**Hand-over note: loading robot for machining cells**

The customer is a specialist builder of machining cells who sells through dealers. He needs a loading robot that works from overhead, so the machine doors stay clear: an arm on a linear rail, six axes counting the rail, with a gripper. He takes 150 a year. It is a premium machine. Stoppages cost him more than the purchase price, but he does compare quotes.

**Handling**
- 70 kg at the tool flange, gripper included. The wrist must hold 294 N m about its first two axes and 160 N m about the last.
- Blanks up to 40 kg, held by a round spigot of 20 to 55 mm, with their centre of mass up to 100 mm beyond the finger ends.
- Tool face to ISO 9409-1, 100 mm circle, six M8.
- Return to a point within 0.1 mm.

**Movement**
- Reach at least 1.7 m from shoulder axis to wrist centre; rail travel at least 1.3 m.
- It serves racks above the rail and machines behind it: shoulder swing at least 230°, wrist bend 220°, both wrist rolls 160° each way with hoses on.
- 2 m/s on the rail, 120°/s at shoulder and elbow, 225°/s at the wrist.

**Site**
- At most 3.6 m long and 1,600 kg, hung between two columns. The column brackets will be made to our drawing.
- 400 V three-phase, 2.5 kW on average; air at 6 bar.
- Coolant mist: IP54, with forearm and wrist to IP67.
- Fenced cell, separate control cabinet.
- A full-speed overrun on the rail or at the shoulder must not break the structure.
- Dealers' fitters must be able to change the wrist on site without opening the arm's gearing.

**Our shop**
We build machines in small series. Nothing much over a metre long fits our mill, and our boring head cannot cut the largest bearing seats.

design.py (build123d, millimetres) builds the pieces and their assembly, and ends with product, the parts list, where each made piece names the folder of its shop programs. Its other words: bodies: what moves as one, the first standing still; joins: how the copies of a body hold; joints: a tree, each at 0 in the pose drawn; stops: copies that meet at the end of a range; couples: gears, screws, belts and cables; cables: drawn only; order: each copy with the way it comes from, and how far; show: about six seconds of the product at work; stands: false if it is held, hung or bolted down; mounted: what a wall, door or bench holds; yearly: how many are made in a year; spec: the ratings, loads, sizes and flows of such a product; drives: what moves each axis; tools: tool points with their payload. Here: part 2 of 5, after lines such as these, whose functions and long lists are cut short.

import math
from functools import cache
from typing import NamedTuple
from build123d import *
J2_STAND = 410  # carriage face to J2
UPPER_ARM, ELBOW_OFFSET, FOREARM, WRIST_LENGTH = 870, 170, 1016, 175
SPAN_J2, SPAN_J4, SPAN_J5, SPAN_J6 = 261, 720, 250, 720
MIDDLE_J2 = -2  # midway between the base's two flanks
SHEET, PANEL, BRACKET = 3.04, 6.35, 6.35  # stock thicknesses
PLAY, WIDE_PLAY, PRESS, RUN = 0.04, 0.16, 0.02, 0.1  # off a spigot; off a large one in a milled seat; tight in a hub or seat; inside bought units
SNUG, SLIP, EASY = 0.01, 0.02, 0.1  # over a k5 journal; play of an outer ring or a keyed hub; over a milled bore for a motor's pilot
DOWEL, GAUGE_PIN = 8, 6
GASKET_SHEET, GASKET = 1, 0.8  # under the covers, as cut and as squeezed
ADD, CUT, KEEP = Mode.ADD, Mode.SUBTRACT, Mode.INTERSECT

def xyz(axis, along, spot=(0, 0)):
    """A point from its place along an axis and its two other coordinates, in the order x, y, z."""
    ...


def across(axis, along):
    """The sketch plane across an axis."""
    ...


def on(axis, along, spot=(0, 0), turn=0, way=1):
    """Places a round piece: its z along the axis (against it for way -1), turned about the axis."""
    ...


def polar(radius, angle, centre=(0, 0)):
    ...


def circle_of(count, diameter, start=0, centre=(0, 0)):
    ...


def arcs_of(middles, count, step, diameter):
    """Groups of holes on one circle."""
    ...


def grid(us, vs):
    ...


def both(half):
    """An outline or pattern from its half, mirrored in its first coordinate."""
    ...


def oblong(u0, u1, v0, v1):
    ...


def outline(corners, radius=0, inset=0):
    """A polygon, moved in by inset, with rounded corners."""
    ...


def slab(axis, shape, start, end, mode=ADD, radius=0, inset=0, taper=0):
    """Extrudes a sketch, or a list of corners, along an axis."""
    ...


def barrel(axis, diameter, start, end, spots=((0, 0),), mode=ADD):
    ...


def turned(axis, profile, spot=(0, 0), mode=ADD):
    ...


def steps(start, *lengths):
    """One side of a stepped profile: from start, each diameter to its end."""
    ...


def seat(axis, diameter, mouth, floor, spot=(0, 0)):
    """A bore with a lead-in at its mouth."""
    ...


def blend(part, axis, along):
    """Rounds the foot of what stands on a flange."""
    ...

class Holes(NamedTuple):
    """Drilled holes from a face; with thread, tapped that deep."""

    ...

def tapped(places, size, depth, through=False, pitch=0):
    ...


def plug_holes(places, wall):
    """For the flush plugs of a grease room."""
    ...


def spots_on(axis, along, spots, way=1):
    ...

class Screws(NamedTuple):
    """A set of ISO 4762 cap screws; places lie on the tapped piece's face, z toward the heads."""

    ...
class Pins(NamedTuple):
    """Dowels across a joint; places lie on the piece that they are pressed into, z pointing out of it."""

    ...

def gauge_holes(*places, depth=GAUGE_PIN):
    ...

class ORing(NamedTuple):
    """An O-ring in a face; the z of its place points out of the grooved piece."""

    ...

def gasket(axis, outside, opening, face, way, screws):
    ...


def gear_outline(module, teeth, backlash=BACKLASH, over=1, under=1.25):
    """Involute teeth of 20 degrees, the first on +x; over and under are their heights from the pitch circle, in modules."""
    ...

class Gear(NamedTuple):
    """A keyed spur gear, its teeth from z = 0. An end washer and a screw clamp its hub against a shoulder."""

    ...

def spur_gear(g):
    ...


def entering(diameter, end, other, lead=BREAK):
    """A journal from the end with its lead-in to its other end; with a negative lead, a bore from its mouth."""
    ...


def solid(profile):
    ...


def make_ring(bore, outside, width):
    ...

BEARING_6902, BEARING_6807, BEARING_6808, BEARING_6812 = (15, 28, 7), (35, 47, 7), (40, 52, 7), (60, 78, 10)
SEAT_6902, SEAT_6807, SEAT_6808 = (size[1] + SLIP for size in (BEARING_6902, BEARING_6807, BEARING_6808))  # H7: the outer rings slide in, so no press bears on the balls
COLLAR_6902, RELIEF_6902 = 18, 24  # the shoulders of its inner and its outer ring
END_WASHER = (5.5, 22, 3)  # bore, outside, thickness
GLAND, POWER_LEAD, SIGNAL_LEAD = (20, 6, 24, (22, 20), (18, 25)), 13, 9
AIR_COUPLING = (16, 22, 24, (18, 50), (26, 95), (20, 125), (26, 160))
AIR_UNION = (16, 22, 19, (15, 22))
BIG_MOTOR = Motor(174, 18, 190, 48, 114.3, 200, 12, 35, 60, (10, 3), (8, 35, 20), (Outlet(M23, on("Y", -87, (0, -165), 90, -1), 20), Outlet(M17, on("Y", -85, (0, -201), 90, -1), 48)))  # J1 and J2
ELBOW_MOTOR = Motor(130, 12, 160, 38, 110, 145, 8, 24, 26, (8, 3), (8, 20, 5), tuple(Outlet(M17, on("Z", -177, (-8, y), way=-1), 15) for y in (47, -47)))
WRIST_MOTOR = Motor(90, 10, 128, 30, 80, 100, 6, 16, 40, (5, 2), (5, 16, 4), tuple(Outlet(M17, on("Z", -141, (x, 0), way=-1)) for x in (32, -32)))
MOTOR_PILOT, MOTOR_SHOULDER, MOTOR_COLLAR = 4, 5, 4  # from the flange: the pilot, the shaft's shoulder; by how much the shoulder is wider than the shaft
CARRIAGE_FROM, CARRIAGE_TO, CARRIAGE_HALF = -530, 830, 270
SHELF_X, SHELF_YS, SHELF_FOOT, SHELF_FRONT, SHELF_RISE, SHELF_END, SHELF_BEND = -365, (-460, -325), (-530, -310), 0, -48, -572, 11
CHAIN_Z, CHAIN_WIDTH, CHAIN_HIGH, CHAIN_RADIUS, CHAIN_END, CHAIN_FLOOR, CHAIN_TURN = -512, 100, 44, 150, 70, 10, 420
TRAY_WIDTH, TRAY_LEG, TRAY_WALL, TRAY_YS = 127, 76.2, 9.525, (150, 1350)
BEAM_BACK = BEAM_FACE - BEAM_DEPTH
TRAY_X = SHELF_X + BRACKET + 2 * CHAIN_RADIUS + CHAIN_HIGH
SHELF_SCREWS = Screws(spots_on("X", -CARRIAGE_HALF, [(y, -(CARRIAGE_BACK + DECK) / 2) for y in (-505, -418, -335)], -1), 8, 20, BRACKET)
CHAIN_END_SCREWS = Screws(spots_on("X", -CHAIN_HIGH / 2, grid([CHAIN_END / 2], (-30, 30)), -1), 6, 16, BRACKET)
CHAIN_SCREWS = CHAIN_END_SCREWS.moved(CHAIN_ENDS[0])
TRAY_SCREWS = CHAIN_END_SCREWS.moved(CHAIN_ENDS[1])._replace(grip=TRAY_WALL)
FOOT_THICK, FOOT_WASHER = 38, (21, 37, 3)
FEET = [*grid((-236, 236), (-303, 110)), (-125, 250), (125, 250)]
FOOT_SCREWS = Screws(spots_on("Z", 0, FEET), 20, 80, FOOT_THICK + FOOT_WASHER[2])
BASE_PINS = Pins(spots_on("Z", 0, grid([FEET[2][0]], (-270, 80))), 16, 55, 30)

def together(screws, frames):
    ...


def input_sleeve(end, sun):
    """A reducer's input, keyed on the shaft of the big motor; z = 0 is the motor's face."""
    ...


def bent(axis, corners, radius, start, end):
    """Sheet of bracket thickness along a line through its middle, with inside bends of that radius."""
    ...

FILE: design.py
SHELF_LINE = [(-CARRIAGE_HALF - BRACKET / 2, SHELF_FRONT), (-CARRIAGE_HALF - BRACKET / 2, SHELF_RISE), (SHELF_X + BRACKET / 2, SHELF_RISE), (SHELF_X + BRACKET / 2, SHELF_END)]
SHELF_EAR = -33


def make_cable_shelf():
    with BuildPart() as shelf:
        bent("Y", SHELF_LINE, SHELF_BEND, *SHELF_YS)
        slab("X", oblong(*SHELF_FOOT, SHELF_EAR, SHELF_FRONT), -CARRIAGE_HALF - BRACKET, -CARRIAGE_HALF)
        SHELF_SCREWS.drill()
        CHAIN_SCREWS.drill()
    return shelf.part


TRAY = Pos(TRAY_X, 0, BEAM_BACK) * Rot(180, 0, 0)
TRAY_HOLES = TRAY_SCREWS.moved(TRAY.inverse())


def make_chain_tray():
    with BuildPart() as tray:
        slab("Y", [(0, 0), (TRAY_LEG, 0), (TRAY_LEG, TRAY_WALL), (TRAY_WALL, TRAY_WALL), (TRAY_WALL, TRAY_WIDTH), (0, TRAY_WIDTH)], -TRAY_YS[1], -TRAY_YS[0])
        TRAY_HOLES.drill()
    return tray.part


def make_chain_end():
    with BuildPart() as end:
        slab("Y", oblong(-CHAIN_HIGH / 2, CHAIN_HIGH / 2, -CHAIN_WIDTH / 2, CHAIN_WIDTH / 2), 0, CHAIN_END, radius=3)
        slab("Y", oblong(CHAIN_FLOOR - CHAIN_HIGH / 2, CHAIN_HIGH / 2, 6 - CHAIN_WIDTH / 2, CHAIN_WIDTH / 2 - 6), 0, CHAIN_END, CUT)
        CHAIN_END_SCREWS.tapped(CHAIN_FLOOR).cut()
    return end.part


# ---------------------------------------------------------------- base, J2 drive and cable guide
BASE_HALF, BASE_WALL, BASE_RIM, BASE_RIM_THICK, BASE_PAD = 198, 12, 26, 14, 4
DISC, DISC_BACK, J2_FACE, DISC_STEP, DISC_STEP_Y = 400, 16, 52, 324, 10
J2_PILOT, J2_PILOT_FLOOR, J2_MOTOR_FACE, J2_MOTOR_PAD, J2_RATIO = 300, 24, -10, 220, 153
J2_HUB_FACE, J2_SPIGOT, J2_SPIGOT_LENGTH = 88, 160, 8
SLANT = 40  # of the motor cover's seat
COVER_SEAT = Plane((0, 3, 100), x_dir=(1, 0, 0), z_dir=(0, *polar(1, 180 - SLANT)))
SEAT_OUTLINE = both([(118, 11), (BASE_HALF, -195), (BASE_HALF, -425), (78, -482)])
SEAT_OPENING = both([(96, -22), (BASE_HALF - BASE_RIM, -205), (BASE_HALF - BASE_RIM, -405), (70, -452)])
COVER_FLANGE, COVER_WALL, COVER_DRAFT = 6, 5, 1.5
COVER_SPOT, COVER_THREAD = 1.5, 12  # depths at the screws of a cast cover: of the spot face under the head, and of the thread
DOME_HALF, DOME_SIDE = 103, [(40, 95), (-250, 95), (-285, 57), (-268, -260), (40, -260)]
FOOT_PLATE = both([(70, -314), (150, -339), (272, -339), (272, -258), (BASE_HALF + 1, -248), (BASE_HALF + 1, 58), (272, 72), (272, 132), (168, 136), (158, 280), (90, 280), (72, 246)])
FOOT_PAD = 42
TUNNEL_HALF, TUNNEL_TOP, TUNNEL_Z, TUNNEL_BORE, GUIDE_FACE = 55, -245, -300, 70, 262
PANEL_OUTLINE = [(-18, -362), (-18, -85), (-110, -85), (-250, -250), (-250, -362)]
PANEL_FACE, PANEL_RIM = -BASE_HALF - 4, 22
PANEL_THREAD = 11  # its depth: the holes stay blind in the wall
HOOD_YS, HOOD_Z, AIR_SPOT, GLAND_SPOTS = (-200, -128), -288, (-62, -290), [(-62, -135), (-97, -138)]
GROMMET, GROMMET_LEADS = (38, 44), {POWER_LEAD: -6, SIGNAL_LEAD: 6}  # hole, flange; the places of its bores
GROMMET_FIT = 2  # by which the rubber is tight in its cored hole
GROMMETS = [on("Y", COVER_SEAT.from_local_coords(SEAT_OUTLINE[3]).Y, (35, -348), way=-1), on("Y", J2_FACE - 1, (115, -348))]  # for the rail motor's leads
GUIDE_PLATE, GUIDE_HALF, GUIDE_END, LID_HEIGHT, LID_RIM = 19.05, 76, -366, 56, 17
LID_PADS = oblong(-65, 65, -155, -45)
BASE_FLOOR, PIN_PAD = -J2_STAND, 26
STOP_ANGLES, STOP_RADII, STOP_FACE = (7, 25), (234, 290), 55  # the block on the arm: its flanks, from the arm's line; its face
# If the arm overruns, a steel tube folds and is then renewed. Stretched, with 70 kg, at 120 degrees a second, the arm brings 1170 J, the rotor 260 and the weight 250 on the way;
# the tube takes 1800 J in 22 mm, which is 4.8 degrees, at 90 kN at most. That is 50 MPa in its buttress, and the arm is still clear of base and carriage. The arm is slung before a brake is let off
J2_BUFFER, J2_BUFFER_FOLDS, J2_BUFFER_RADIUS, J2_BUFFER_Y, J2_MARGIN = (44, 40, 12), 3, 262, 78, 0.5  # the last in degrees, beyond the joint's range
BUTTRESS, BUTTRESS_WIDTH = [(23, 0), (23, -30), (-32, -125), (-45, -125), (-45, 0)], 52  # from the buffer's axis and its seat
J2_STOPS = [Rot(0, MIDDLE_J2 + side * (SPAN_J2 / 2 + J2_MARGIN) + angle, 0) * Pos(side * J2_BUFFER[1], J2_BUFFER_Y, J2_BUFFER_RADIUS) * Rot(0, -side * 90, 0) for side, angle in zip((-1, 1), STOP_ANGLES)]

J2_COVER_SCREWS = Screws(spots_on("Z", 0, both([(35, 0), (104, 0), (144, -105), (184, -207), (184, -309), (184, -411), (64, -468)])), 6, 16, COVER_FLANGE - COVER_SPOT, GASKET, COVER_THREAD)
J2_CASE_SCREWS = Screws(spots_on("Y", J2_FACE, circle_of(18, 362, 10)), 12, 45, 18)
J2_MOTOR_SCREWS = Screws(spots_on("Y", J2_MOTOR_FACE, BIG_MOTOR.spots(), -1), 12, 35, BIG_MOTOR.flange)
J2_HUB_SCREWS = Screws(spots_on("Y", J2_HUB_FACE, arcs_of((12, 168, 270), 4, 16, 240)), 16, 50, 29)
J2_HUB_PIN = Pins(spots_on("Y", J2_HUB_FACE, [(0, 120)], -1), 12, 28, 14)
GUIDE_SCREWS = Screws(spots_on("Y", GUIDE_FACE, grid((-38, 38), (TUNNEL_Z - 38, TUNNEL_Z + 38))), 8, 35, GUIDE_PLATE)
LID_SCREWS = Screws(spots_on("Y", GUIDE_FACE + GUIDE_PLATE, [(0, 68), *grid((-68, 68), (-20, -170, -320))]), 6, 16, COVER_FLANGE - COVER_SPOT, GASKET, COVER_THREAD)
CLAMP = on("Y", GUIDE_FACE + GUIDE_PLATE, (0, TUNNEL_Z / 2))  # holds the harness before it twists in J2
CLAMP_SCREWS = Screws(spots_on("Z", 0, [(-28, 0), (28, 0)]), 5, 12, 6)
PANEL_SCREWS = Screws(spots_on("X", PANEL_FACE, [(-28, -352), (-28, -224), (-28, -95), (-106, -95), (-173, -174), (-240, -254), (-240, -352), (-134, -352)], -1), 6, 16, PANEL, GASKET, PANEL_THREAD)
SOCKET_SCREWS = Screws(spots_on("Z", 0, grid((-16, 16), (-51.5, 51.5))), 4, 10, 4)  # bulkhead housing, size 16 B
SOCKETS = [on("X", PANEL_FACE - PANEL, (y, HOOD_Z), way=-1) for y in HOOD_YS]
BATTERY_SPOT, BATTERY_BOX, BATTERY_DEPTH = (-92, -194), oblong(-37, 37, -30, 30), 52  # let into the panel, its lid outside
BATTERY = on("X", PANEL_FACE - PANEL, BATTERY_SPOT, way=-1)
BATTERY_SCREWS = Screws(spots_on("Z", 0, [(-44, 0), (44, 0)]), 4, 10, 4)
J2_NIPPLE = tapped(spots_on("Y", DISC_STEP_Y, [(0, 126)], -1), 6, J2_PILOT_FLOOR - DISC_STEP_Y, True)
DISC_SPOTS = arcs_of([90], 4, 22.5, 290)
DISC_HOLES = tapped(spots_on("Y", DISC_STEP_Y, DISC_SPOTS[:-1], -1), 6, 7)
J2_PLUG = plug_holes(spots_on("Y", DISC_STEP_Y, DISC_SPOTS[-1:], -1), J2_PILOT_FLOOR - DISC_STEP_Y)
J2_CASE_RING, J2_MOTOR_RING = ORing(on("Y", J2_FACE, way=-1), 310), ORing(on("Y", J2_MOTOR_FACE, way=-1), 115)
EARTH_SPOT, EARTH_LUG, EARTH_WASHER = (0, -102), 1.7, (6.4, 11, 0.7)  # on the bare motor face
EARTH = on("Y", J2_MOTOR_FACE, EARTH_SPOT, -90, -1)
EARTH_SCREW = Screws([Location()], 6, 10, EARTH_LUG, EARTH_WASHER[2])
BASE_EYES = tapped(spots_on("Z", BASE_FLOOR + FOOT_THICK, [(-171, -310), (171, -310), (200, 90), (-200, 90)]), 10, 18)


def on_seat(x, y):
    return COVER_SEAT.from_local_coords((x, y, 0))


def base_wedge(inset=0, rim=0, back=J2_FACE - 1):
    """The housing of the J2 motor, or with inset the room in it."""
    top, shoulder, hip, toe = (on_seat(*corner) for corner in SEAT_OUTLINE[:4])
    with BuildPart(mode=Mode.PRIVATE) as wedge:
        slab("Z", both([(toe.X, toe.Y), (hip.X, hip.Y), (hip.X, back + inset)]), BASE_FLOOR + BASE_PAD + BASE_WALL if inset else BASE_FLOOR + 20, top.Z, inset=inset, radius=8)
        facet = Plane(shoulder, x_dir=(0, 1, 0), z_dir=(top.Z - shoulder.Z, 0, shoulder.X - top.X)).offset(-inset)
        split(bisect_by=facet, keep=Keep.BOTTOM)
        split(bisect_by=Plane((-facet.origin.X, 0, facet.origin.Z), z_dir=(-facet.z_dir.X, 0, facet.z_dir.Z)), keep=Keep.BOTTOM)
        with Locations(COVER_SEAT.offset(-rim)):
            with Locations((0, SEAT_OUTLINE[0][1] + 100 * bool(inset))):
                Box(600, 900, 400, align=(Align.CENTER, Align.MAX, Align.MIN), mode=CUT)
    return wedge.part


@cache
def base_room():
    with BuildPart() as room:
        add(base_wedge(BASE_WALL, BASE_RIM_THICK, J2_FACE - 18))
        barrel("Y", 350, DISC_STEP_Y - 2, J2_FACE, mode=CUT)
        slab("Y", oblong(-250, 250, -20, 150), DISC_STEP_Y - 2, J2_FACE, CUT)
        extrude(COVER_SEAT.offset(5) * outline(SEAT_OPENING, 12), -BASE_RIM_THICK - 6)
        barrel("Y", J2_MOTOR_PAD + 10, J2_MOTOR_FACE, J2_FACE, mode=CUT)
        slab("Y", oblong(-92, 92, -92, 90), J2_MOTOR_FACE, -200, radius=10)
        slab("X", PANEL_OUTLINE, PANEL_FACE - 5, BASE_WALL + 2 - BASE_HALF, radius=10, inset=PANEL_RIM)
        barrel("Y", TUNNEL_BORE, 0, GUIDE_FACE + 5, [(0, TUNNEL_Z)])
        with Locations(*GROMMETS):
            Cylinder(GROMMET[0] / 2, 4 * BASE_WALL)
    return room.part


@cache
def base_casting():
    """Moulded between cores, so its walls stand without draft."""
    with BuildPart() as lug:
        slab("X", BUTTRESS, -BUTTRESS_WIDTH / 2, BUTTRESS_WIDTH / 2, radius=1)
    with BuildPart() as base:
        turned("Y", [(0, DISC_STEP_Y), (DISC_STEP - 8, DISC_STEP_Y), (DISC_STEP, DISC_BACK), (DISC - 6, DISC_BACK), (DISC, DISC_BACK + 3), (DISC, J2_FACE), (0, J2_FACE)])
        add(base_wedge())
        slab("Z", FOOT_PLATE, BASE_FLOOR + BASE_PAD, BASE_FLOOR + FOOT_THICK, radius=14)
        barrel("Z", FOOT_PAD, BASE_FLOOR, BASE_FLOOR + BASE_PAD, FEET)
        with Locations(*BASE_PINS.moved(Pos(0, 0, BASE_FLOOR + BASE_PAD / 2)).places):
            Cylinder(PIN_PAD / 2, BASE_PAD)
        with Locations(*J2_STOPS):
            add(lug.part)
        slab("Y", oblong(-TUNNEL_HALF, TUNNEL_HALF, BASE_FLOOR + 10, TUNNEL_TOP), J2_FACE - 5, GUIDE_FACE, radius=12)
        slab("X", PANEL_OUTLINE, PANEL_FACE, 2 - BASE_HALF, radius=8)
        add(base_room(), mode=CUT)
    return base.part


FOOT_HOLES = FOOT_SCREWS.moved(Pos(0, 0, BASE_FLOOR))._replace(grip=FOOT_THICK)
BASE_HOLES = [J2_COVER_SCREWS.moved(COVER_SEAT.location).tapped(), tapped(J2_CASE_SCREWS.places, J2_CASE_SCREWS.size, J2_FACE - DISC_BACK + 4), J2_MOTOR_SCREWS.tapped(), GUIDE_SCREWS.tapped(), PANEL_SCREWS.tapped(), J2_NIPPLE, J2_PLUG, BASE_EYES, EARTH_SCREW.moved(EARTH).tapped(),
              DISC_HOLES, tapped(J2_STOPS, J2_BUFFER[2], 2 * J2_BUFFER[2] - 2)]
BASE_REAMED = [BASE_PINS.moved(Pos(0, 0, BASE_FLOOR)).sockets(FOOT_THICK), gauge_holes(on("X", -DISC / 2, (36, 0), way=-1))]


def make_base():
    """Its seats for reducer and motor are wider than the boring head: they are jig-ground to H7 in one holding"""
    with BuildPart() as base:
        add(base_casting())
        seat("Y", J2_PILOT, J2_FACE, J2_PILOT_FLOOR)
        barrel("Y", BIG_MOTOR.pilot, J2_MOTOR_FACE, J2_PILOT_FLOOR, mode=CUT)
        J2_MOTOR_RING.groove()
        FOOT_HOLES.drill()
        for holes in (*BASE_HOLES, *BASE_REAMED):
            holes.cut()
    return base.part


def make_j2_buffer():
    """A tube between two caps, its folds begun so that the force has no peak."""
    diameter, height, stud_ = J2_BUFFER
    count = 2 * J2_BUFFER_FOLDS
    folds = [(diameter - 5 * (1 - k % 2), 3 + (height - 6) * k / count) for k in range(count + 1)]
    with BuildPart() as buffer:
        turned("Z", solid([*steps(-1.5 * stud_, (stud_, 0), (diameter, 3)), *folds, *steps(height - 3, (diameter, height))]))
        turned("Z", solid([(d - 7, z) for d, z in folds]), mode=CUT)
    return buffer.part


def dome(axis, side, frame, walls, inset, radius):
    """A cover's hood in its seat's frame: the side view between two leaning walls, from the seat up."""
    with BuildPart(mode=Mode.PRIVATE) as body:
        slab(axis, side, -400, 400, inset=inset)
    with BuildPart(mode=Mode.PRIVATE) as hood:
        add(frame.to_local_coords(body.part))
        for wall in walls:
            split(bisect_by=wall.offset(-inset), keep=Keep.BOTTOM)
        split(bisect_by=Plane.XY.offset(-1 if inset else 1))
        fillet([edge for edge in hood.edges() if edge.bounding_box().max.Z > 2], radius)
    return hood.part

def j2_dome(inset=0):
    walls = [Plane((side * DOME_HALF, 0, 0), z_dir=(side, 0, math.tan(math.radians(COVER_DRAFT)))) for side in (-1, 1)]
    return dome("X", DOME_SIDE, COVER_SEAT, walls, inset, 3 if inset else 6)


def j2_cover_casting():
    with BuildPart() as cover:
        slab("Z", SEAT_OUTLINE, 0, COVER_FLANGE, radius=8, inset=1, taper=2)
        add(j2_dome())
        blend(cover, "Z", COVER_FLANGE)
    return cover.part


def make_j2_cover():
    with BuildPart() as cover:
        add(j2_cover_casting())
        add(j2_dome(COVER_WALL), mode=CUT)
        J2_COVER_SCREWS.drill(COVER_SPOT)
    return cover.part


def make_j2_gasket():
    return gasket("Z", outline(SEAT_OUTLINE, 8, 1), outline(both([(96, -16), *SEAT_OPENING[1:4]]), 12), 0, 1, J2_COVER_SCREWS)


def make_earth_lug():
    with BuildPart() as lug:
        barrel("Z", 10, 0, EARTH_LUG)
        slab("Z", oblong(0, 11, -5, 5), 0, EARTH_LUG)
        barrel("X", 5.5, 10, 18, [(0, 2.75)])
        barrel("Z", 6.4, 0, EARTH_LUG, mode=CUT)
    return lug.part


def make_j2_reducer_case():
    flange = J2_FACE + J2_CASE_SCREWS.grip
    with BuildPart() as case:
        turned("Y", [*steps(J2_PILOT_FLOOR + 2, (J2_PILOT - PLAY, J2_FACE), (386, flange), (334, J2_HUB_FACE - 3)), *steps(J2_HUB_FACE - 3, (280, 60), (250, 44), (280, J2_PILOT_FLOOR + 2))])
        J2_CASE_RING.groove()
        J2_CASE_SCREWS.drill()
    return case.part


def make_j2_reducer_carrier():
    back, end = J2_PILOT_FLOOR + 4, J2_HUB_FACE + J2_SPIGOT_LENGTH - 1
    with BuildPart() as carrier:
        turned("Y", [*steps(back, (280 - RUN, 44 - RUN), (250 - RUN, 60 + RUN), (280 - RUN, J2_HUB_FACE), (J2_SPIGOT - PLAY, end)), (0, end), (0, 84), (54, 84), (54, back)])
        J2_HUB_SCREWS.tapped().cut()
        J2_HUB_PIN.sockets().cut()
    return carrier.part


def make_j2_input_gear():
    return input_sleeve(92, 40)


def guide_outline(inset=0):
    with BuildSketch(mode=Mode.PRIVATE) as sketch:
        add(outline(both([(GUIDE_HALF - 22, GUIDE_END), (GUIDE_HALF, GUIDE_END + 30), (GUIDE_HALF, 0)]), inset=0))
        Circle(GUIDE_HALF)
        if inset:
            offset(amount=-inset, kind=Kind.INTERSECTION)
    return sketch.sketch


GUIDE_WAYS = [(0, 0), (0, TUNNEL_Z)]


def make_guide_plate():
    with BuildPart() as plate:
        slab("Y", guide_outline(), GUIDE_FACE, GUIDE_FACE + GUIDE_PLATE)
        barrel("Y", TUNNEL_BORE, GUIDE_FACE, GUIDE_FACE + GUIDE_PLATE, GUIDE_WAYS, CUT)
        GUIDE_SCREWS.drill()
        LID_SCREWS.tapped().cut()
        CLAMP_SCREWS.moved(CLAMP).tapped().cut()
    return plate.part


def make_harness_clamp():
    with BuildPart() as clamp:
        slab("Y", oblong(-34, 34, 0, CLAMP_SCREWS.grip), -10, 10)
        slab("Y", outline(oblong(-20, 20, -10, 43), 9) & outline(oblong(-20, 20, 0, 43)), -10, 10)
        slab("Y", oblong(-16.5, 16.5, 9, 39), -10, 10, CUT, 6)
        CLAMP_SCREWS.drill()
    return clamp.part


def make_grommet():
    hole, flange = GROMMET
    with BuildPart() as grommet:
        turned("Z", solid([*entering(hole + GROMMET_FIT, -BASE_WALL, 0, GROMMET_FIT), *steps(0, (flange, 3))]))
        for lead, x in GROMMET_LEADS.items():
            barrel("Z", lead, -BASE_WALL, 3, [(x, 0)], CUT)
    return grommet.part


LID_FACE = GUIDE_FACE + GUIDE_PLATE
LID_PLAN = both([(GUIDE_HALF - LID_RIM - 8, GUIDE_END + 4), (GUIDE_HALF - LID_RIM, GUIDE_END + 30), (GUIDE_HALF - LID_RIM, 22), (26, 56)])
LID_TOP = both([(36, GUIDE_END + 50), (44, GUIDE_END + 72), (44, -2), (18, 25)])


def lid_hood(inset=0):
    with BuildPart(mode=Mode.PRIVATE) as hood:
        levels = [(LID_FACE + (-1 if inset else 1), LID_PLAN, 0), (LID_FACE + 20, LID_PLAN, 0.6), (LID_FACE + LID_HEIGHT - inset, LID_TOP, 0)]
        loft([across("Y", y) * outline(plan, 8, inset + draft) for y, plan, draft in levels], ruled=True)
    return hood.part


def guide_lid_casting():
    with BuildPart() as lid:
        slab("Y", guide_outline(), LID_FACE, LID_FACE + COVER_FLANGE)
        add(lid_hood())
        blend(lid, "Y", LID_FACE + COVER_FLANGE)
        slab("Y", LID_PADS, LID_FACE + 1, LID_FACE + 24, radius=4, taper=COVER_DRAFT)
    return lid.part


def make_guide_lid():
    with BuildPart() as lid:
        add(guide_lid_casting())
        add(lid_hood(COVER_WALL), mode=CUT)
        LID_SCREWS.drill(COVER_SPOT)
    return lid.part


def make_lid_gasket():
    return gasket("Y", guide_outline(), outline(LID_PLAN, 8, COVER_WALL), LID_FACE, 1, LID_SCREWS)


def make_v_ring():
    """Stretched over the arm's boss; its lip is pressed against the guide plate."""
    back, bore = BOSS_END - 7, BOSS - 3
    with BuildPart() as ring:
        turned("Y", [(bore, back), (BOSS + 8, back), (BOSS + 10, back + 5), (BOSS + 4, back + 5.5), (BOSS + 13, GUIDE_FACE - 1), (BOSS + 13, GUIDE_FACE + 0.8), (BOSS + 9, GUIDE_FACE + 0.8), (bore, BOSS_END - 0.5)])
    return ring.part


PANEL_OUT = PANEL_FACE - PANEL
SOCKET_WINDOW = (35, 86)
PANEL_HOLES = [together(SOCKET_SCREWS, SOCKETS).tapped(PANEL), BATTERY_SCREWS.moved(BATTERY).tapped(PANEL),
               *[tapped(spots_on("X", PANEL_OUT, spots, -1), fitting[0], PANEL, True, 1.5) for spots, fitting in (([AIR_SPOT], AIR_COUPLING), (GLAND_SPOTS, GLAND))]]


def make_base_panel():
    with BuildPart() as panel:
        slab("X", PANEL_OUTLINE, PANEL_OUT, PANEL_FACE, radius=8)
        for y in HOOD_YS:
            slab("X", oblong(y - SOCKET_WINDOW[0] / 2, y + SOCKET_WINDOW[0] / 2, HOOD_Z - SOCKET_WINDOW[1] / 2, HOOD_Z + SOCKET_WINDOW[1] / 2), PANEL_OUT, PANEL_FACE, CUT, 4)
        slab("X", Pos(BATTERY_SPOT) * outline(BATTERY_BOX, 8, -0.5), PANEL_OUT, PANEL_FACE, CUT)
        PANEL_SCREWS.drill()
        for holes in PANEL_HOLES:
            holes.cut()
    return panel.part


def make_base_panel_gasket():
    return gasket("X", outline(PANEL_OUTLINE, 8), outline(PANEL_OUTLINE, 10, PANEL_RIM), PANEL_FACE, -1, PANEL_SCREWS)


def make_socket():
    with BuildPart() as socket:
        slab("Z", oblong(-22, 22, -57, 57), 0, SOCKET_SCREWS.grip, radius=4)
        slab("Z", oblong(-21, 21, -46, 46), SOCKET_SCREWS.grip, 29, radius=5)
        slab("Z", oblong(-16, 16, -40, 40), -12, 0, radius=4)
        slab("Z", oblong(-27, 27, -40, 40), 16, 24, radius=3)  # the locking lever
        SOCKET_SCREWS.drill()
    return socket.part


def make_hood(height, gland):
    with BuildPart() as hood:
        levels = [(29, 21.5, 46), (height - 30, 21, 45), (height, gland / 2 + 2, gland / 2 + 3)]
        loft([Plane.XY.offset(z) * outline(oblong(-x, x, -y, y), 6) for z, x, y in levels], ruled=True)
        turned("Z", [(0, height), *steps(height, (gland, height + 0.35 * gland), (0.8 * gland, height + 0.5 * gland), (gland, height + gland)), (0, height + gland)])
    return hood.part


SIGNAL_HOOD, POWER_HOOD = (92, 22), (118, 42)


def make_battery_box():
    with BuildPart() as box:
        slab("Z", oblong(-50, 50, -36, 36), 0, BATTERY_SCREWS.grip, radius=6)
        slab("Z", BATTERY_BOX, -BATTERY_DEPTH, 2 * BATTERY_SCREWS.grip, radius=8)
        BATTERY_SCREWS.drill()
    return box.part


# ---------------------------------------------------------------- upper arm
HUB, HUB_OUT, HUB_LOW, HUB_WEB, HUB_POCKET, HUB_RIB = 336, 198, 138, 119, 292, 16
ARM_OUT, ARM_WALL, BOSS, BOSS_END, NECK_HALF = 231, 11, 104, 260, 62
ARM_ROWS = [  # z, back and front of the flanks, inner face, where the flanks break, back and front of the outer face
    (150, -122, 146, 94, 192, -62, 72), (270, -92, 125, 114, 204, -62, 92), (410, -69, 111, 134, 215, -54, 94),
    (560, -66, 100, 142, 219, -55, 89), (680, -73, 97, 144, 219, -62, 86), (770, -98, 101, 153, 219, -86, 90)]
ARM_FOOT = (10, -168, 168, 88, 188, -58, 58)
ARM_THROAT = (785, -60, 60, 162, 214, -50, 50)  # where the room opens into the head
ARM_LEAVES_HUB, ARM_EDGE = (12, 161), 6  # degrees round the hub at which the flanks begin; their edge radius
ARM_HEAD, HEAD_FACE, HEAD_FLOOR, HEAD_BOTTOM, HEAD_RIM = 216, 150, 171, 742, 19
J3_SPIGOT, J3_SPIGOT_LENGTH, J3_HOLLOW = 100, 7, 42
LINER_COLLAR, LINER_COLLAR_THICK = 56, 3  # shut in between the J3 carrier's end and the floor of its seat
J3_CARRIER_END, J3_SEAT_DEPTH = HEAD_FACE + J3_SPIGOT_LENGTH - 1, J3_SPIGOT_LENGTH + LINER_COLLAR_THICK
HATCH, HATCH_RIM = oblong(-54, 64, 150, 330), 18
STOP_BLOCK = [polar(STOP_RADII[r], 90 - STOP_ANGLES[a]) for r, a in oblong(0, 1, 0, 1)]
SPARE_LUG, SPARE_LUG_FACE, LUG_ROOT = [(50, 140), (128, 160), (128, 190), (40, 166)], 86, 147  # for a stop that a site may add to narrow J2
J3_BLOCK, J3_BLOCK_FACE, J3_BLOCK_THICK = oblong(-66, -27.9, 672, 736), 141, 15.875  # met by the dog with which a site may narrow J3
ARM_CLAMP_Y, ARM_CLAMP_SPOT = 130, (5, 240)  # behind the hatch: it parts the twist of J2 from that of J3
ARM_CLAMP = on("Y", ARM_CLAMP_Y, ARM_CLAMP_SPOT)
HUB_LAND, SPOT_FACE = 284, 2
STOP_RAMP, HUB_RELIEF, HUB_RELIEF_FLOOR = 60, oblong(60, HUB, 20, 139), 108  # the block runs out into the shank; the front flank stands back from the hub

J3_HUB_SCREWS = Screws(spots_on("Y", HEAD_FACE, circle_of(12, 140, 15, (0, UPPER_ARM))), 10, 35, HEAD_FLOOR - HEAD_FACE - SPOT_FACE)
J3_HUB_PIN = Pins(spots_on("Y", HEAD_FACE, [(0, UPPER_ARM + 70)], -1))
J3_BLOCK_SCREWS = Screws(spots_on("Y", J3_BLOCK_FACE, grid([(J3_BLOCK[0][0] + J3_BLOCK[1][0]) / 2], (J3_BLOCK[0][1] + 14, J3_BLOCK[2][1] - 14)), -1), 6, 16, 9)
HEAD_COVER_SCREWS = Screws(spots_on("Y", ARM_OUT, [*[polar(99, a, (0, UPPER_ARM)) for a in (0, 60, 120, 180)], *grid((-99, 99), [790]), *grid((-70, 70), [HEAD_BOTTOM + 9])]), 5, 12, SHEET, GASKET)
HATCH_SCREWS = Screws(spots_on("Y", ARM_OUT + 3, grid((HATCH[0][0] + 9, HATCH[1][0] - 9), (HATCH[0][1] + 9, HATCH[2][1] - 9))), 5, 12, SHEET, GASKET)


def arm_section(row):
    _, back, front, inner, knee, left, right = row
    return [(back, inner), (front, inner), (front, knee), (right, ARM_OUT - 2), (left, ARM_OUT - 2), (back, knee)]


def arm_shank():
    """Hub and shank: the side view cut to the front view, with a facet along each outer edge."""
    top = ARM_ROWS[-1]
    front, back = (polar(HUB / 2, angle) for angle in ARM_LEAVES_HUB)
    with BuildSketch() as side:
        with BuildLine():
            ThreePointArc(back, (0, -HUB / 2), front)
            Spline(front, *[(row[2], row[0]) for row in ARM_ROWS], tangents=(polar(1, ARM_LEAVES_HUB[0] + 90), polar(1, 84)))
            Spline(back, *[(row[1], row[0]) for row in ARM_ROWS], tangents=(polar(1, ARM_LEAVES_HUB[1] - 90), polar(1, 112)))
            Line((top[1], top[0]), (top[2], top[0]))
        make_face()
    with BuildSketch() as face:
        with BuildLine():
            Spline((J2_HUB_FACE, 90), *[(row[3], row[0]) for row in ARM_ROWS], tangents=((0, 1), (0.15, 1)))
            Polyline((top[3], top[0]), (top[3], top[0] + 5), (ARM_OUT - 2, top[0] + 5), (ARM_OUT - 2, 120), (HUB_OUT, 30), (HUB_OUT, -HUB), (J2_HUB_FACE, -HUB), (J2_HUB_FACE, 90))
        make_face()
    with BuildPart(mode=Mode.PRIVATE) as shank:
        slab("Y", side.sketch, J2_HUB_FACE - 5, ARM_OUT + 5)
        slab("X", face.sketch, -HUB, HUB, KEEP)
        for flank, crown in ((1, 5), (2, 6)):
            wedges = []
            for row in [ARM_FOOT, *ARM_ROWS[:-1], (top[0] + 10, *top[1:])]:
                low, high = Vector(row[flank], row[4]), Vector(row[crown], ARM_OUT - 2)
                wedges.append(Plane.XY.offset(row[0]) * outline([(p.X, p.Y) for p in (low + (low - high) * 0.6, high + (high - low) * 0.3, Vector(1.6 * row[flank], ARM_OUT + 30))]))
            loft(wedges, mode=CUT)
        fillet([edge for edge in shank.edges() if edge.length > HUB and (edge @ 0.5).Y < top[3]], ARM_EDGE)
    return shank.part


def head_outline(inset=0):
    with BuildSketch(mode=Mode.PRIVATE) as sketch:
        add(outline(both([(ARM_HEAD / 2 - 22, HEAD_BOTTOM), (ARM_HEAD / 2, HEAD_BOTTOM + 36), (ARM_HEAD / 2, UPPER_ARM)])))
        with Locations((0, UPPER_ARM)):
            Circle(ARM_HEAD / 2)
        if inset:
            offset(amount=-inset, kind=Kind.INTERSECTION)
    return sketch.sketch


@cache
def arm_room():
    with BuildPart() as room:
        loft([Plane.XY.offset(row[0]) * outline(arm_section(row), inset=ARM_WALL) for row in [*ARM_ROWS[:-1], ARM_THROAT]], ruled=True)
        slab("Y", oblong(-40, 40, -20, HATCH[0][1] + 40), HUB_LOW + 2, ARM_OUT - 16, radius=16)
        barrel("Y", TUNNEL_BORE, HUB_LOW + 6, BOSS_END + 5)
        slab("Y", HATCH, ARM_OUT - 24, ARM_OUT + 8, radius=10, inset=HATCH_RIM)
        slab("Y", head_outline(HEAD_RIM), HEAD_FLOOR, ARM_OUT + 5)
        barrel("Y", J3_HOLLOW + 8, HEAD_FACE - 5, HEAD_FLOOR, [(0, UPPER_ARM)])
    return room.part


def hub_pockets():
    """The wells for the screws, between the neck, the boss and two ribs."""
    with BuildSketch(mode=Mode.PRIVATE) as wells:
        Circle(HUB_POCKET / 2)
        add(outline(oblong(-NECK_HALF, NECK_HALF, 0, HUB)), mode=CUT)
        Circle(NECK_HALF, mode=CUT)
        with PolarLocations(HUB / 4, 2, 220, 200):
            Rectangle(HUB / 2, HUB_RIB, mode=CUT)
    return wells.sketch


@cache
def arm_casting():
    """Moulded between cores."""
    with BuildSketch() as relief:
        add(outline(HUB_RELIEF))
        Circle(HUB / 2 + 0.5, mode=CUT)
    with BuildPart() as arm:
        add(arm_shank())
        slab("Y", [(0, 0), polar(HUB, 223), polar(HUB, 317)], HUB_LOW, HUB_OUT + 5, CUT)
        barrel("Y", HUB_LAND, J2_HUB_FACE, J2_HUB_FACE + 12)
        slab("Y", relief.sketch, J2_HUB_FACE - 1, HUB_RELIEF_FLOOR, CUT)
        ramp = [STOP_BLOCK[0], polar(STOP_RADII[1] + STOP_RAMP, 90 - STOP_ANGLES[0]), *STOP_BLOCK[2:]]
        loft([across("Y", STOP_FACE) * outline(STOP_BLOCK, 4), across("Y", LUG_ROOT) * outline(ramp, 4)], ruled=True)
        slab("Y", SPARE_LUG, SPARE_LUG_FACE, LUG_ROOT, radius=4)
        slab("Y", J3_BLOCK, J3_BLOCK_FACE, HEAD_FACE + 2, radius=4, inset=-2)
        slab("Y", oblong(-NECK_HALF + 6, NECK_HALF - 6, 0, 140), HUB_WEB, ARM_OUT - 4, radius=8)
        barrel("Y", 2 * NECK_HALF, HUB_WEB, HUB_OUT + 10)
        barrel("Y", BOSS, HUB_WEB, BOSS_END)
        slab("Y", hub_pockets(), HUB_WEB, BOSS_END, CUT)
        slab("Y", head_outline(), HEAD_FACE, ARM_OUT)
        slab("Y", HATCH, ARM_OUT - 20, ARM_OUT + 3, radius=8)
        add(arm_room(), mode=CUT)
        slab("Y", Pos(ARM_CLAMP_SPOT) * outline(oblong(-37, 37, -12, 12), 6), ARM_CLAMP_Y - 15, ARM_CLAMP_Y)
    return arm.part


ARM_HOLES = [HEAD_COVER_SCREWS.tapped(), HATCH_SCREWS.tapped(), CLAMP_SCREWS.moved(ARM_CLAMP).tapped(), J3_BLOCK_SCREWS.tapped()]
ARM_REAMED = [J2_HUB_PIN.seats(), J3_HUB_PIN.seats(), gauge_holes(on("X", -HUB / 2, (104, 0), way=-1), on("X", -ARM_HEAD / 2, (160, UPPER_ARM), way=-1))]


def make_upper_arm():
    """The seats for the two carriers are jig-ground to H7"""
    with BuildPart() as arm:
        add(arm_casting())
        seat("Y", J2_SPIGOT, J2_HUB_FACE, J2_HUB_FACE + J2_SPIGOT_LENGTH)
        seat("Y", J3_SPIGOT, HEAD_FACE, HEAD_FACE + J3_SEAT_DEPTH, (0, UPPER_ARM))
        J2_HUB_SCREWS.drill(SPOT_FACE)
        J3_HUB_SCREWS.drill(SPOT_FACE)
        for holes in (*ARM_HOLES, *ARM_REAMED):
            holes.cut()
    return arm.part


def make_j3_stop_block():
    with BuildPart() as block:
        slab("Y", J3_BLOCK, J3_BLOCK_FACE - J3_BLOCK_THICK, J3_BLOCK_FACE)
        J3_BLOCK_SCREWS.drill(J3_BLOCK_THICK - J3_BLOCK_SCREWS.grip)
    return block.part


def make_head_cover():
    with BuildPart() as cover:
        slab("Y", head_outline(1), ARM_OUT, ARM_OUT + SHEET)
        HEAD_COVER_SCREWS.drill()
    return cover.part


def make_arm_hatch():
    with BuildPart() as cover:
        slab("Y", HATCH, ARM_OUT + 3, ARM_OUT + 3 + SHEET, radius=8)
        HATCH_SCREWS.drill()
    return cover.part


def make_head_gasket():
    return gasket("Y", head_outline(1), head_outline(HEAD_RIM), ARM_OUT, 1, HEAD_COVER_SCREWS)


def make_hatch_gasket():
    return gasket("Y", outline(HATCH, 8), outline(HATCH, 10, HATCH_RIM), ARM_OUT + 3, 1, HATCH_SCREWS)


# ---------------------------------------------------------------- elbow, J3 drive and wrist gearbox
BOX_OUTLINE = [(-215, 64), (-186, -54), (-102, -93), (84, -76), (86, 25), (-55, 116), (-138, 117)]
BOX_SIDE, BOX_END, ELBOW_WALL = -216, 12, 8
RING, J3_FACE, J3_PILOT, J3_MOTOR_FACE, J3_FLOOR = 264, 72, 190, -3, 11
J3_MODULE, J3_WHEEL_TEETH, J3_PINION_TEETH, J3_DIRECTION, J3_RATIO = 2, 80, 30, 170, 57
J3_GEAR_Y, J3_GEAR_WIDTH, J3_TUBE, J3_SEAL = 14, 20, 50, (50, 72, 8)
J3_MOTOR_AXIS = polar(J3_MODULE * (J3_WHEEL_TEETH + J3_PINION_TEETH) / 2, J3_DIRECTION)
PINION_ROOM, PINION_ROOM_END = 72, 38
J3_MOTOR_SEAT, J3_MOTOR_CORNERS = 160, 172  # faced round the pilot, and further out under each corner of the flange
FRAME_FACE, FRAME_HALF, FRAME_TOP, HOOD_REAR, HOOD_FLARE, HOOD_SLANT = 110, 122, 298, -160, -197, 35
HOOD_SEAT = Plane((FRAME_FACE, 0, FRAME_TOP), x_dir=xyz("Y", 0, polar(1, HOOD_SLANT)), z_dir=xyz("Y", 0, polar(1, 90 + HOOD_SLANT)))
HOOD_LENGTH = (FRAME_FACE - HOOD_REAR) / math.cos(math.radians(HOOD_SLANT))
HOOD_OUTLINE = [(0, -FRAME_HALF), (0, FRAME_HALF), (-HOOD_LENGTH, FRAME_HALF), (-HOOD_LENGTH, HOOD_FLARE)]
HOOD_OPENING = [(-48, -108), (-48, 100), (22 - HOOD_LENGTH, 100), (22 - HOOD_LENGTH, -168)]
HOOD_SIDE = [(FRAME_FACE, 46), (FRAME_FACE, FRAME_TOP), (HOOD_REAR, FRAME_TOP - HOOD_LENGTH * math.sin(math.radians(HOOD_SLANT))), (HOOD_REAR, 88), (-36, 88), (24, 46)]
HOOD_DOME = [(120, 283), (-92, 283), (-146, 243), (-146, 100), (120, 100)]
HOOD_WALLS, HOOD_SPLAY = (-97, 105), 13.5
PASSAGE = [(48, -132), (48, J3_MOTOR_FACE), (-140, J3_MOTOR_FACE), (-140, -184)]  # between the two motor rooms
FRAME_THICK, RING_FLAT = 30, 44
NOSE_OUTLINE, NOSE_RIM = oblong(-205, -8, -73, 22), 17
RING_BOSS, RING_PAD, RING_PAD_END = 6, [polar(r, a) for r, a in oblong(RING / 2 - 8, RING / 2 + 9, -57, -34)], 30  # heights over the ring; the pad is the seat of a site's J3 dog
WRIST_MODULE, WRIST_GEAR_WIDTH, PINION_HUB = 1.5, 12, 32


class Stage(NamedTuple):
    """The spur stage from a wrist motor to its shaft."""

    direction: float  # of the motor, from the forearm's axis
    x: float
    pinion: int
    wheel: int
    reducer: int


# The wheels grow toward the forearm, so each pinion passes the nearer ones and meshes with its own alone
WRIST_STAGES = {"J4": Stage(225, 153, 28, 68, 41), "J5": Stage(135, 139, 35, 61, 57), "J6": Stage(45, 125, 41, 55, 81)}
WRIST_MOTOR_AXES = {axis: polar(WRIST_MODULE * (s.pinion + s.wheel) / 2, s.direction) for axis, s in WRIST_STAGES.items()}
MOTOR_WINDOW = [(-99, -99), (-3, -99), (-3, 3), (99, 3), (99, 99), (-99, 99)]
MOTOR_PLATE, CASE_FLANGE, CASE_ROOM_END, J4_FACE, J4_PILOT = 12.7, 14, 168, 190, 130
PLATE_OUTLINE = [(-121, -121), (62, -121), (121, -62), (121, 126), (-121, 126)]
PLATE_FACE = FRAME_FACE + MOTOR_PLATE
BRACKET_Y, BRACKET_XS, BRACKET_ZS, BRACKET_LEG, BRACKET_BEND = -160, (-15, 362), (142, 304), -265, 6.5
BRACKET_BOSSES, SLEEVE_SPOT, BRACKET_ROUND = [(88, 160), (88, 237), (20, 160)], (-215, 192), 14
HOSE_RING = (50, 70, 94, 19)  # bore, spigot, flange, flange's thickness
VALVES, VALVE_PORTS, PORT_END = [(76, 274), (47, 200)], [(-12, 20), (12, 20), (0, 33)], 70
ELBOW_CLAMP, HOLDER_HALF, HOLDER_FOOT, HOLDER_END = (-130, -24), 37, -64, -143  # holds the harness after it twists in J3
LINER_BORE, LINER_YS, LINER_FLARE = 38, (-6, J3_CARRIER_END + LINER_COLLAR_THICK), 1.5  # it keeps the harness off the steel of the hollow reducer
ELBOW_SADDLE = on("Y", BRACKET_Y - BRACKET, (270, SLEEVE_SPOT[1]), 90, -1)  # takes the sleeve's pull off the valves

J3_CASE_SCREWS = Screws(spots_on("Y", J3_FACE, circle_of(12, 222, 15)), 10, 75, 56)
J3_MOTOR_SCREWS = Screws(spots_on("Y", J3_MOTOR_FACE, ELBOW_MOTOR.spots(J3_MOTOR_AXIS), -1), 8, 25, ELBOW_MOTOR.flange)
SIDE_SPOTS = [(-204, 61), (-178, -47), (-100, -83), (-12, -75), (75, -67), (76, 20), (10, 63), (-58, 106), (-135, 107)]
SIDE_SCREWS = Screws(spots_on("Y", BOX_SIDE, SIDE_SPOTS, -1), 6, 12, SHEET, GASKET)
HOOD_SCREWS = Screws(spots_on("Z", 0, [(-20, -74), (-20, 14), (-90, 113), (-205, 113), (-319, 113), (-320, -35), (-319, -183), (-250, -168), (-120, -139)]), 6, 16, COVER_FLANGE - COVER_SPOT, GASKET, COVER_THREAD)
NOSE_SCREWS = Screws(spots_on("X", FRAME_FACE, grid((-196, -106, -17), (-64, 13))), 5, 16, PANEL, GASKET)
CASE_SCREWS = Screws(spots_on("X", FRAME_FACE, [(-110, -110), *grid((-110, 110), (-58, 58, 96)), (-58, -110), (58, -110)]), 8, 45, MOTOR_PLATE + CASE_FLANGE)
DOWEL_SPOTS = [(-111, 77), (111, 77)]
CASE_PINS = Pins(spots_on("X", PLATE_FACE, DOWEL_SPOTS, -1), DOWEL, 36, 13)  # from the gear case through the motor plate into the housing
WRIST_MOTOR_SCREWS = Screws(spots_on("X", FRAME_FACE, [spot for axis in WRIST_MOTOR_AXES.values() for spot in WRIST_MOTOR.spots(axis)], -1), 6, 20, WRIST_MOTOR.flange)
J4_CASE_SCREWS = Screws(spots_on("X", J4_FACE, circle_of(12, 186, 0)), 8, 40, 20)
BRACKET_SCREWS = Screws(spots_on("Y", BRACKET_Y, BRACKET_BOSSES, -1), 8, 20, BRACKET)
VALVE_SCREWS = Screws(spots_on("Z", 0, [(-50, 0), (50, 0)]), 5, 45, 40)
VALVE_PLACES = [on("Y", BRACKET_Y - BRACKET, spot, way=-1) for spot in VALVES]
RING_SCREWS = Screws(spots_on("Z", 0, circle_of(3, 82, 90)), 5, 25, HOSE_RING[3])
SLEEVE_RING = on("X", BRACKET_XS[1], SLEEVE_SPOT)
J3_NIPPLE = tapped([on("Z", -RING / 2 - RING_BOSS, (0, 30), way=-1)], 6, 10)._replace(depth=(RING - J3_PILOT) / 2 + RING_BOSS + 2)
J3_PLUG = plug_holes([on("X", RING / 2, (30, 0))], J3_NIPPLE.depth - RING_BOSS)
HOLDER_SCREWS = Screws(spots_on("Y", J3_MOTOR_FACE, grid((-16, 24), [HOLDER_FOOT + 10]), -1), 5, 12, BRACKET)
ELBOW_EARTH = on("Y", J3_MOTOR_FACE, polar(73, -90, J3_MOTOR_AXIS), way=-1)
J3_CASE_RING, J3_MOTOR_RING = ORing(on("Y", J3_FACE, way=-1), 200), ORing(on("Y", J3_MOTOR_FACE, J3_MOTOR_AXIS, way=-1), ELBOW_MOTOR.pilot)
WRIST_MOTOR_RINGS = [ORing(on("X", FRAME_FACE, spot, way=-1), WRIST_MOTOR.pilot) for spot in WRIST_MOTOR_AXES.values()]
GEAR_CASE_RING, J4_CASE_RING = ORing(on("X", PLATE_FACE, way=-1), 228), ORing(on("X", J4_FACE, way=-1), 145)
NOSE_PLUGS, NOSE_AIR = [(-170, -25), (-120, -25)], (-60, -25)
ABOVE = Pos(0, 0, ELBOW_OFFSET)


def hood_block(inset=0, rim=0):
    """The part of the housing that holds the wrist motors, or with inset the room in it."""
    with BuildPart(mode=Mode.PRIVATE) as block:
        slab("Z", [(FRAME_FACE, -FRAME_HALF), (FRAME_FACE, FRAME_HALF), (HOOD_REAR, FRAME_HALF), (HOOD_REAR, HOOD_FLARE)], 0, FRAME_TOP + 1, radius=6, inset=inset)
        slab("Y", HOOD_SIDE, -250, 250, KEEP, inset=inset)
        if rim:
            split(bisect_by=HOOD_SEAT.offset(-rim), keep=Keep.BOTTOM)
    return block.part


@cache
def elbow_room():
    with BuildPart() as room:
        add(hood_block(ELBOW_WALL, 18))
        split(bisect_by=Plane.YZ.offset(FRAME_FACE - FRAME_THICK), keep=Keep.BOTTOM)
        extrude(HOOD_SEAT.offset(5) * outline(HOOD_OPENING, 10), -26)
        barrel("Y", RING + 8, J3_MOTOR_FACE, 200, mode=CUT)
        slab("Y", BOX_OUTLINE, BOX_SIDE - 5, J3_MOTOR_FACE, radius=8, inset=ELBOW_WALL)
        slab("Z", PASSAGE, 35, 125)
        barrel("Y", 18, BOX_SIDE - 5, BOX_SIDE + 26, SIDE_SPOTS, CUT)
        slab("X", NOSE_OUTLINE, 60, FRAME_FACE + 5, radius=8, inset=NOSE_RIM)
        slab("X", [(y, z + ELBOW_OFFSET) for y, z in MOTOR_WINDOW], -58, FRAME_FACE + 5, radius=6)
    return room.part


@cache
def elbow_casting():
    """Moulded between cores."""
    with BuildPart() as elbow:
        add(hood_block())
        barrel("Y", RING - 8, J3_FACE, 200, mode=CUT)
        slab("Y", BOX_OUTLINE, BOX_SIDE, BOX_END, radius=12)
        slab("X", NOSE_OUTLINE, 60, FRAME_FACE, radius=8)
        turned("Y", [(0, J3_MOTOR_FACE), (RING - 8, J3_MOTOR_FACE), (RING, J3_MOTOR_FACE + 4), (RING, J3_FACE), (0, J3_FACE)])
        slab("Y", oblong(FRAME_FACE, RING, RING_FLAT, RING), J3_MOTOR_FACE, J3_FACE, CUT)
        barrel("Y", PINION_ROOM + 2 * ELBOW_WALL, 0, PINION_ROOM_END + ELBOW_WALL, [J3_MOTOR_AXIS])
        barrel("Y", 26, BRACKET_Y, -FRAME_HALF + 4, BRACKET_BOSSES)
        slab("Y", RING_PAD, BOX_END - 4, RING_PAD_END, radius=3)
        with Locations(*J3_NIPPLE.places):
            Cylinder(12, 2 * RING_BOSS, align=(Align.CENTER, Align.CENTER, Align.MAX))
        add(elbow_room(), mode=CUT)
        barrel("Y", PINION_ROOM, J3_MOTOR_FACE, PINION_ROOM_END, [J3_MOTOR_AXIS], CUT)
    return elbow.part


ELBOW_REAMED = [Holes([ABOVE * at for at in spots_on("X", FRAME_FACE, DOWEL_SPOTS)], DOWEL, 12), gauge_holes(on("X", -RING / 2, (60, 0), way=-1))]
ELBOW_HOLES = [J3_CASE_SCREWS.tapped(), J3_MOTOR_SCREWS.tapped(BOX_END - J3_MOTOR_FACE + 6), SIDE_SCREWS.tapped(), HOOD_SCREWS.moved(HOOD_SEAT.location).tapped(), NOSE_SCREWS.tapped(),
               CASE_SCREWS.moved(ABOVE).tapped(), BRACKET_SCREWS.tapped(), HOLDER_SCREWS.tapped(), EARTH_SCREW.moved(ELBOW_EARTH).tapped(), J3_NIPPLE, J3_PLUG]


def make_elbow_housing():
    with BuildPart() as elbow:
        add(elbow_casting())
        seat("Y", J3_PILOT, J3_FACE, J3_FLOOR)
        seat("Y", J3_SEAL[1], J3_FLOOR, J3_FLOOR - J3_SEAL[2])
        barrel("Y", J3_TUBE + 6, J3_MOTOR_FACE, J3_FLOOR, mode=CUT)
        barrel("Y", ELBOW_MOTOR.pilot + EASY, J3_MOTOR_FACE, J3_MOTOR_FACE + MOTOR_PILOT + 0.5, [J3_MOTOR_AXIS], CUT)
        J3_MOTOR_RING.groove()
        for holes in (*ELBOW_HOLES, *ELBOW_REAMED):
            holes.cut()
    return elbow.part


def make_side_cover():
    with BuildPart() as cover:
        slab("Y", BOX_OUTLINE, BOX_SIDE - SHEET, BOX_SIDE, radius=12)
        SIDE_SCREWS.drill()
    return cover.part


def make_side_gasket():
    return gasket("Y", outline(BOX_OUTLINE, 12), outline(BOX_OUTLINE, 8, 18), BOX_SIDE, -1, SIDE_SCREWS)

HOLDER_LINE = [(J3_MOTOR_FACE - BRACKET / 2, HOLDER_FOOT), (J3_MOTOR_FACE - BRACKET / 2, ELBOW_CLAMP[1] - BRACKET / 2), (HOLDER_END, ELBOW_CLAMP[1] - BRACKET / 2)]
HOLDER_THREADS = CLAMP_SCREWS.moved(Pos(0, *ELBOW_CLAMP)).tapped(BRACKET)


def make_clamp_holder():
    with BuildPart() as holder:
        bent("X", HOLDER_LINE, BRACKET_BEND, -HOLDER_HALF, HOLDER_HALF)
        HOLDER_SCREWS.drill()
        HOLDER_THREADS.cut()
    return holder.part


def hood_dome(inset=0):
    walls = [Plane((0, HOOD_WALLS[1], 0), z_dir=(0, 1, math.tan(math.radians(COVER_DRAFT)))), Plane((0, HOOD_WALLS[0], 0), z_dir=xyz("Y", -1, polar(math.tan(math.radians(HOOD_SPLAY)), -HOOD_SLANT)))]
    return dome("Y", HOOD_DOME, HOOD_SEAT, walls, inset, 3 if inset else 6)


def hood_cover_casting():
    with BuildPart() as cover:
        slab("Z", HOOD_OUTLINE, 0, COVER_FLANGE, radius=6, inset=0.5, taper=2)
        add(hood_dome())
        blend(cover, "Z", COVER_FLANGE)
    return cover.part


def make_hood_cover():
    with BuildPart() as cover:
        add(hood_cover_casting())
        add(hood_dome(COVER_WALL), mode=CUT)
        HOOD_SCREWS.drill(COVER_SPOT)
    return cover.part


def make_hood_gasket():
    return gasket("Z", outline(HOOD_OUTLINE, 6, 0.5), outline(HOOD_OPENING, 10), 0, 1, HOOD_SCREWS)


NOSE_HOLES = [tapped(spots_on("X", FRAME_FACE + PANEL, NOSE_PLUGS), 20, PANEL, True, 1.5), tapped(spots_on("X", FRAME_FACE + PANEL, [NOSE_AIR]), AIR_UNION[0], PANEL, True, 1.5)]


def make_elbow_panel():
    with BuildPart() as panel:
        slab("X", NOSE_OUTLINE, FRAME_FACE, FRAME_FACE + PANEL, radius=8)
        NOSE_SCREWS.drill()
        for holes in NOSE_HOLES:
            holes.cut()
    return panel.part


def make_elbow_panel_gasket():
    return gasket("X", outline(NOSE_OUTLINE, 8), outline(NOSE_OUTLINE, 8, NOSE_RIM), FRAME_FACE, 1, NOSE_SCREWS)


def make_j3_reducer_case():
    end = J3_FACE + J3_CASE_SCREWS.grip
    with BuildPart() as case:
        turned("Y", [*steps(58, (J3_PILOT - WIDE_PLAY, J3_FACE), (244, end - 3)), (238, end), *steps(end, (180, 104), (160, 88), (180, 64), (70 + RUN, 58))])
        J3_CASE_RING.groove()
        J3_CASE_SCREWS.drill()
    return case.part


J3_CARRIER_THREADS = J3_HUB_SCREWS.moved(Pos(0, 0, -UPPER_ARM)).tapped()


def make_j3_reducer_carrier():
    """With the tube that takes the harness through the joint."""
    end = J3_CARRIER_END
    with BuildPart() as carrier:
        turned("Y", [*steps(J3_MOTOR_FACE + 1, (J3_TUBE, 69), (180 - RUN, 88 - RUN), (160 - RUN, 104 + RUN), (180 - RUN, 130), (196, HEAD_FACE), (J3_SPIGOT - PLAY, end)), (J3_HOLLOW, end), (J3_HOLLOW, J3_MOTOR_FACE + 1)])
        J3_CARRIER_THREADS.cut()
        J3_HUB_PIN.moved(Pos(0, 0, -UPPER_ARM)).sockets().cut()
    return carrier.part


LINER = J3_HOLLOW + PLAY
LINER_OUTSIDE = steps(LINER_YS[0], (LINER, J3_CARRIER_END), (LINER_COLLAR, LINER_YS[1]))
LINER_INSIDE = [(LINER_BORE + 2 * LINER_FLARE, LINER_YS[0]), *steps(LINER_YS[0] + 2 * LINER_FLARE, (LINER_BORE, LINER_YS[1] - 2 * LINER_FLARE)), (LINER_BORE + 2 * LINER_FLARE, LINER_YS[1])]


def make_j3_liner():
    with BuildPart() as liner:
        turned("Y", [*LINER_OUTSIDE, *LINER_INSIDE[::-1]])
    return liner.part


def make_j3_centre_gear():
    with BuildPart() as gear:
        slab("Z", gear_outline(J3_MODULE, J3_WHEEL_TEETH), J3_GEAR_Y, J3_GEAR_Y + J3_GEAR_WIDTH)
        turned("Z", [(0, J3_GEAR_Y + J3_GEAR_WIDTH), *steps(J3_GEAR_Y + J3_GEAR_WIDTH, (80, 58 - RUN), (70, 64 + RUN), (80, 68)), (0, 68)])
        barrel("Z", J3_TUBE + 2, J3_GEAR_Y, 68, mode=CUT)
    return gear.part


def motor_pinion(m, module, teeth, width, hub, start, washer):
    """Its teeth begin at start from the motor's flange; its hub stands on the shaft's shoulder and ends 1 beyond the shaft."""
    return Gear(module, teeth, width, m.shaft, m.key, (hub, start - MOTOR_SHOULDER), m.reach + 1 - start, washer[1] + 1)


J3_WASHER = (9, 32, 4)
J3_PINION = motor_pinion(ELBOW_MOTOR, J3_MODULE, J3_PINION_TEETH, J3_GEAR_WIDTH, 36, J3_GEAR_Y - J3_MOTOR_FACE, J3_WASHER)
WRIST_PINIONS = {axis: motor_pinion(WRIST_MOTOR, WRIST_MODULE, s.pinion, WRIST_GEAR_WIDTH, PINION_HUB, s.x - FRAME_FACE, END_WASHER) for axis, s in WRIST_STAGES.items()}


def make_j3_pinion():
    return spur_gear(J3_PINION)


def make_j4_pinion():
    return spur_gear(WRIST_PINIONS["J4"])


def make_j5_pinion():
    return spur_gear(WRIST_PINIONS["J5"])


def make_j6_pinion():
    return spur_gear(WRIST_PINIONS["J6"])


def make_j3_washer():
    return make_ring(*J3_WASHER)


def make_end_washer():
    return make_ring(*END_WASHER)


PLATE_THREADS = WRIST_MOTOR_SCREWS.tapped(MOTOR_PLATE)
PLATE_SEAT, PLATE_RELIEF = BEARING_6902[2] + 0.2, 1.5  # the seat's depth leaves the stack of wheels its end play
PLATE_GAUGE = gauge_holes(on("Z", PLATE_OUTLINE[3][1], (FRAME_FACE + MOTOR_PLATE / 2, 0)))


def make_motor_plate():
    floor = PLATE_FACE - PLATE_SEAT
    with BuildPart() as plate:
        slab("X", PLATE_OUTLINE, FRAME_FACE, PLATE_FACE, radius=12)
        barrel("X", WRIST_MOTOR.pilot, FRAME_FACE, PLATE_FACE, WRIST_MOTOR_AXES.values(), CUT)
        for ring in WRIST_MOTOR_RINGS:
            ring.groove()
        seat("X", SEAT_6902, PLATE_FACE, floor)
        barrel("X", RELIEF_6902, floor - PLATE_RELIEF, floor, mode=CUT)
        barrel("X", DOWEL, FRAME_FACE, PLATE_FACE, DOWEL_SPOTS, CUT)
        CASE_SCREWS.drill()
        PLATE_THREADS.cut()
        PLATE_GAUGE.cut()
    return plate.part


CASE_ROOM = [(0, PLATE_FACE - 1), (200, PLATE_FACE - 1), (197, CASE_ROOM_END - 2), (193, CASE_ROOM_END), (0, CASE_ROOM_END)]
CASE_PORT_X, CASE_PORT_Z, CASE_PORT_WALL = 152, 113, 16  # grease goes in above and out below
CASE_NIPPLE = tapped([on("Z", CASE_PORT_Z, (CASE_PORT_X, 0))], 6, CASE_PORT_WALL, True)
CASE_PLUG = plug_holes([on("Z", -CASE_PORT_Z, (CASE_PORT_X, 0), way=-1)], CASE_PORT_WALL)


J4_CASE_THREADS = J4_CASE_SCREWS.tapped(J4_FACE - CASE_ROOM_END + 2)
PINION_BAYS = [(WRIST_MODULE * (WRIST_STAGES[axis].pinion + 2) + 4, WRIST_STAGES[axis].x + WRIST_GEAR_WIDTH + 2, WRIST_MOTOR_AXES[axis]) for axis in ("J5", "J6")]  # diameter, end, place


def case_room():
    with BuildPart() as room:
        turned("X", CASE_ROOM)
        for diameter, end, spot in PINION_BAYS:
            barrel("X", diameter, PLATE_FACE - 1, end, [spot])
    return room.part
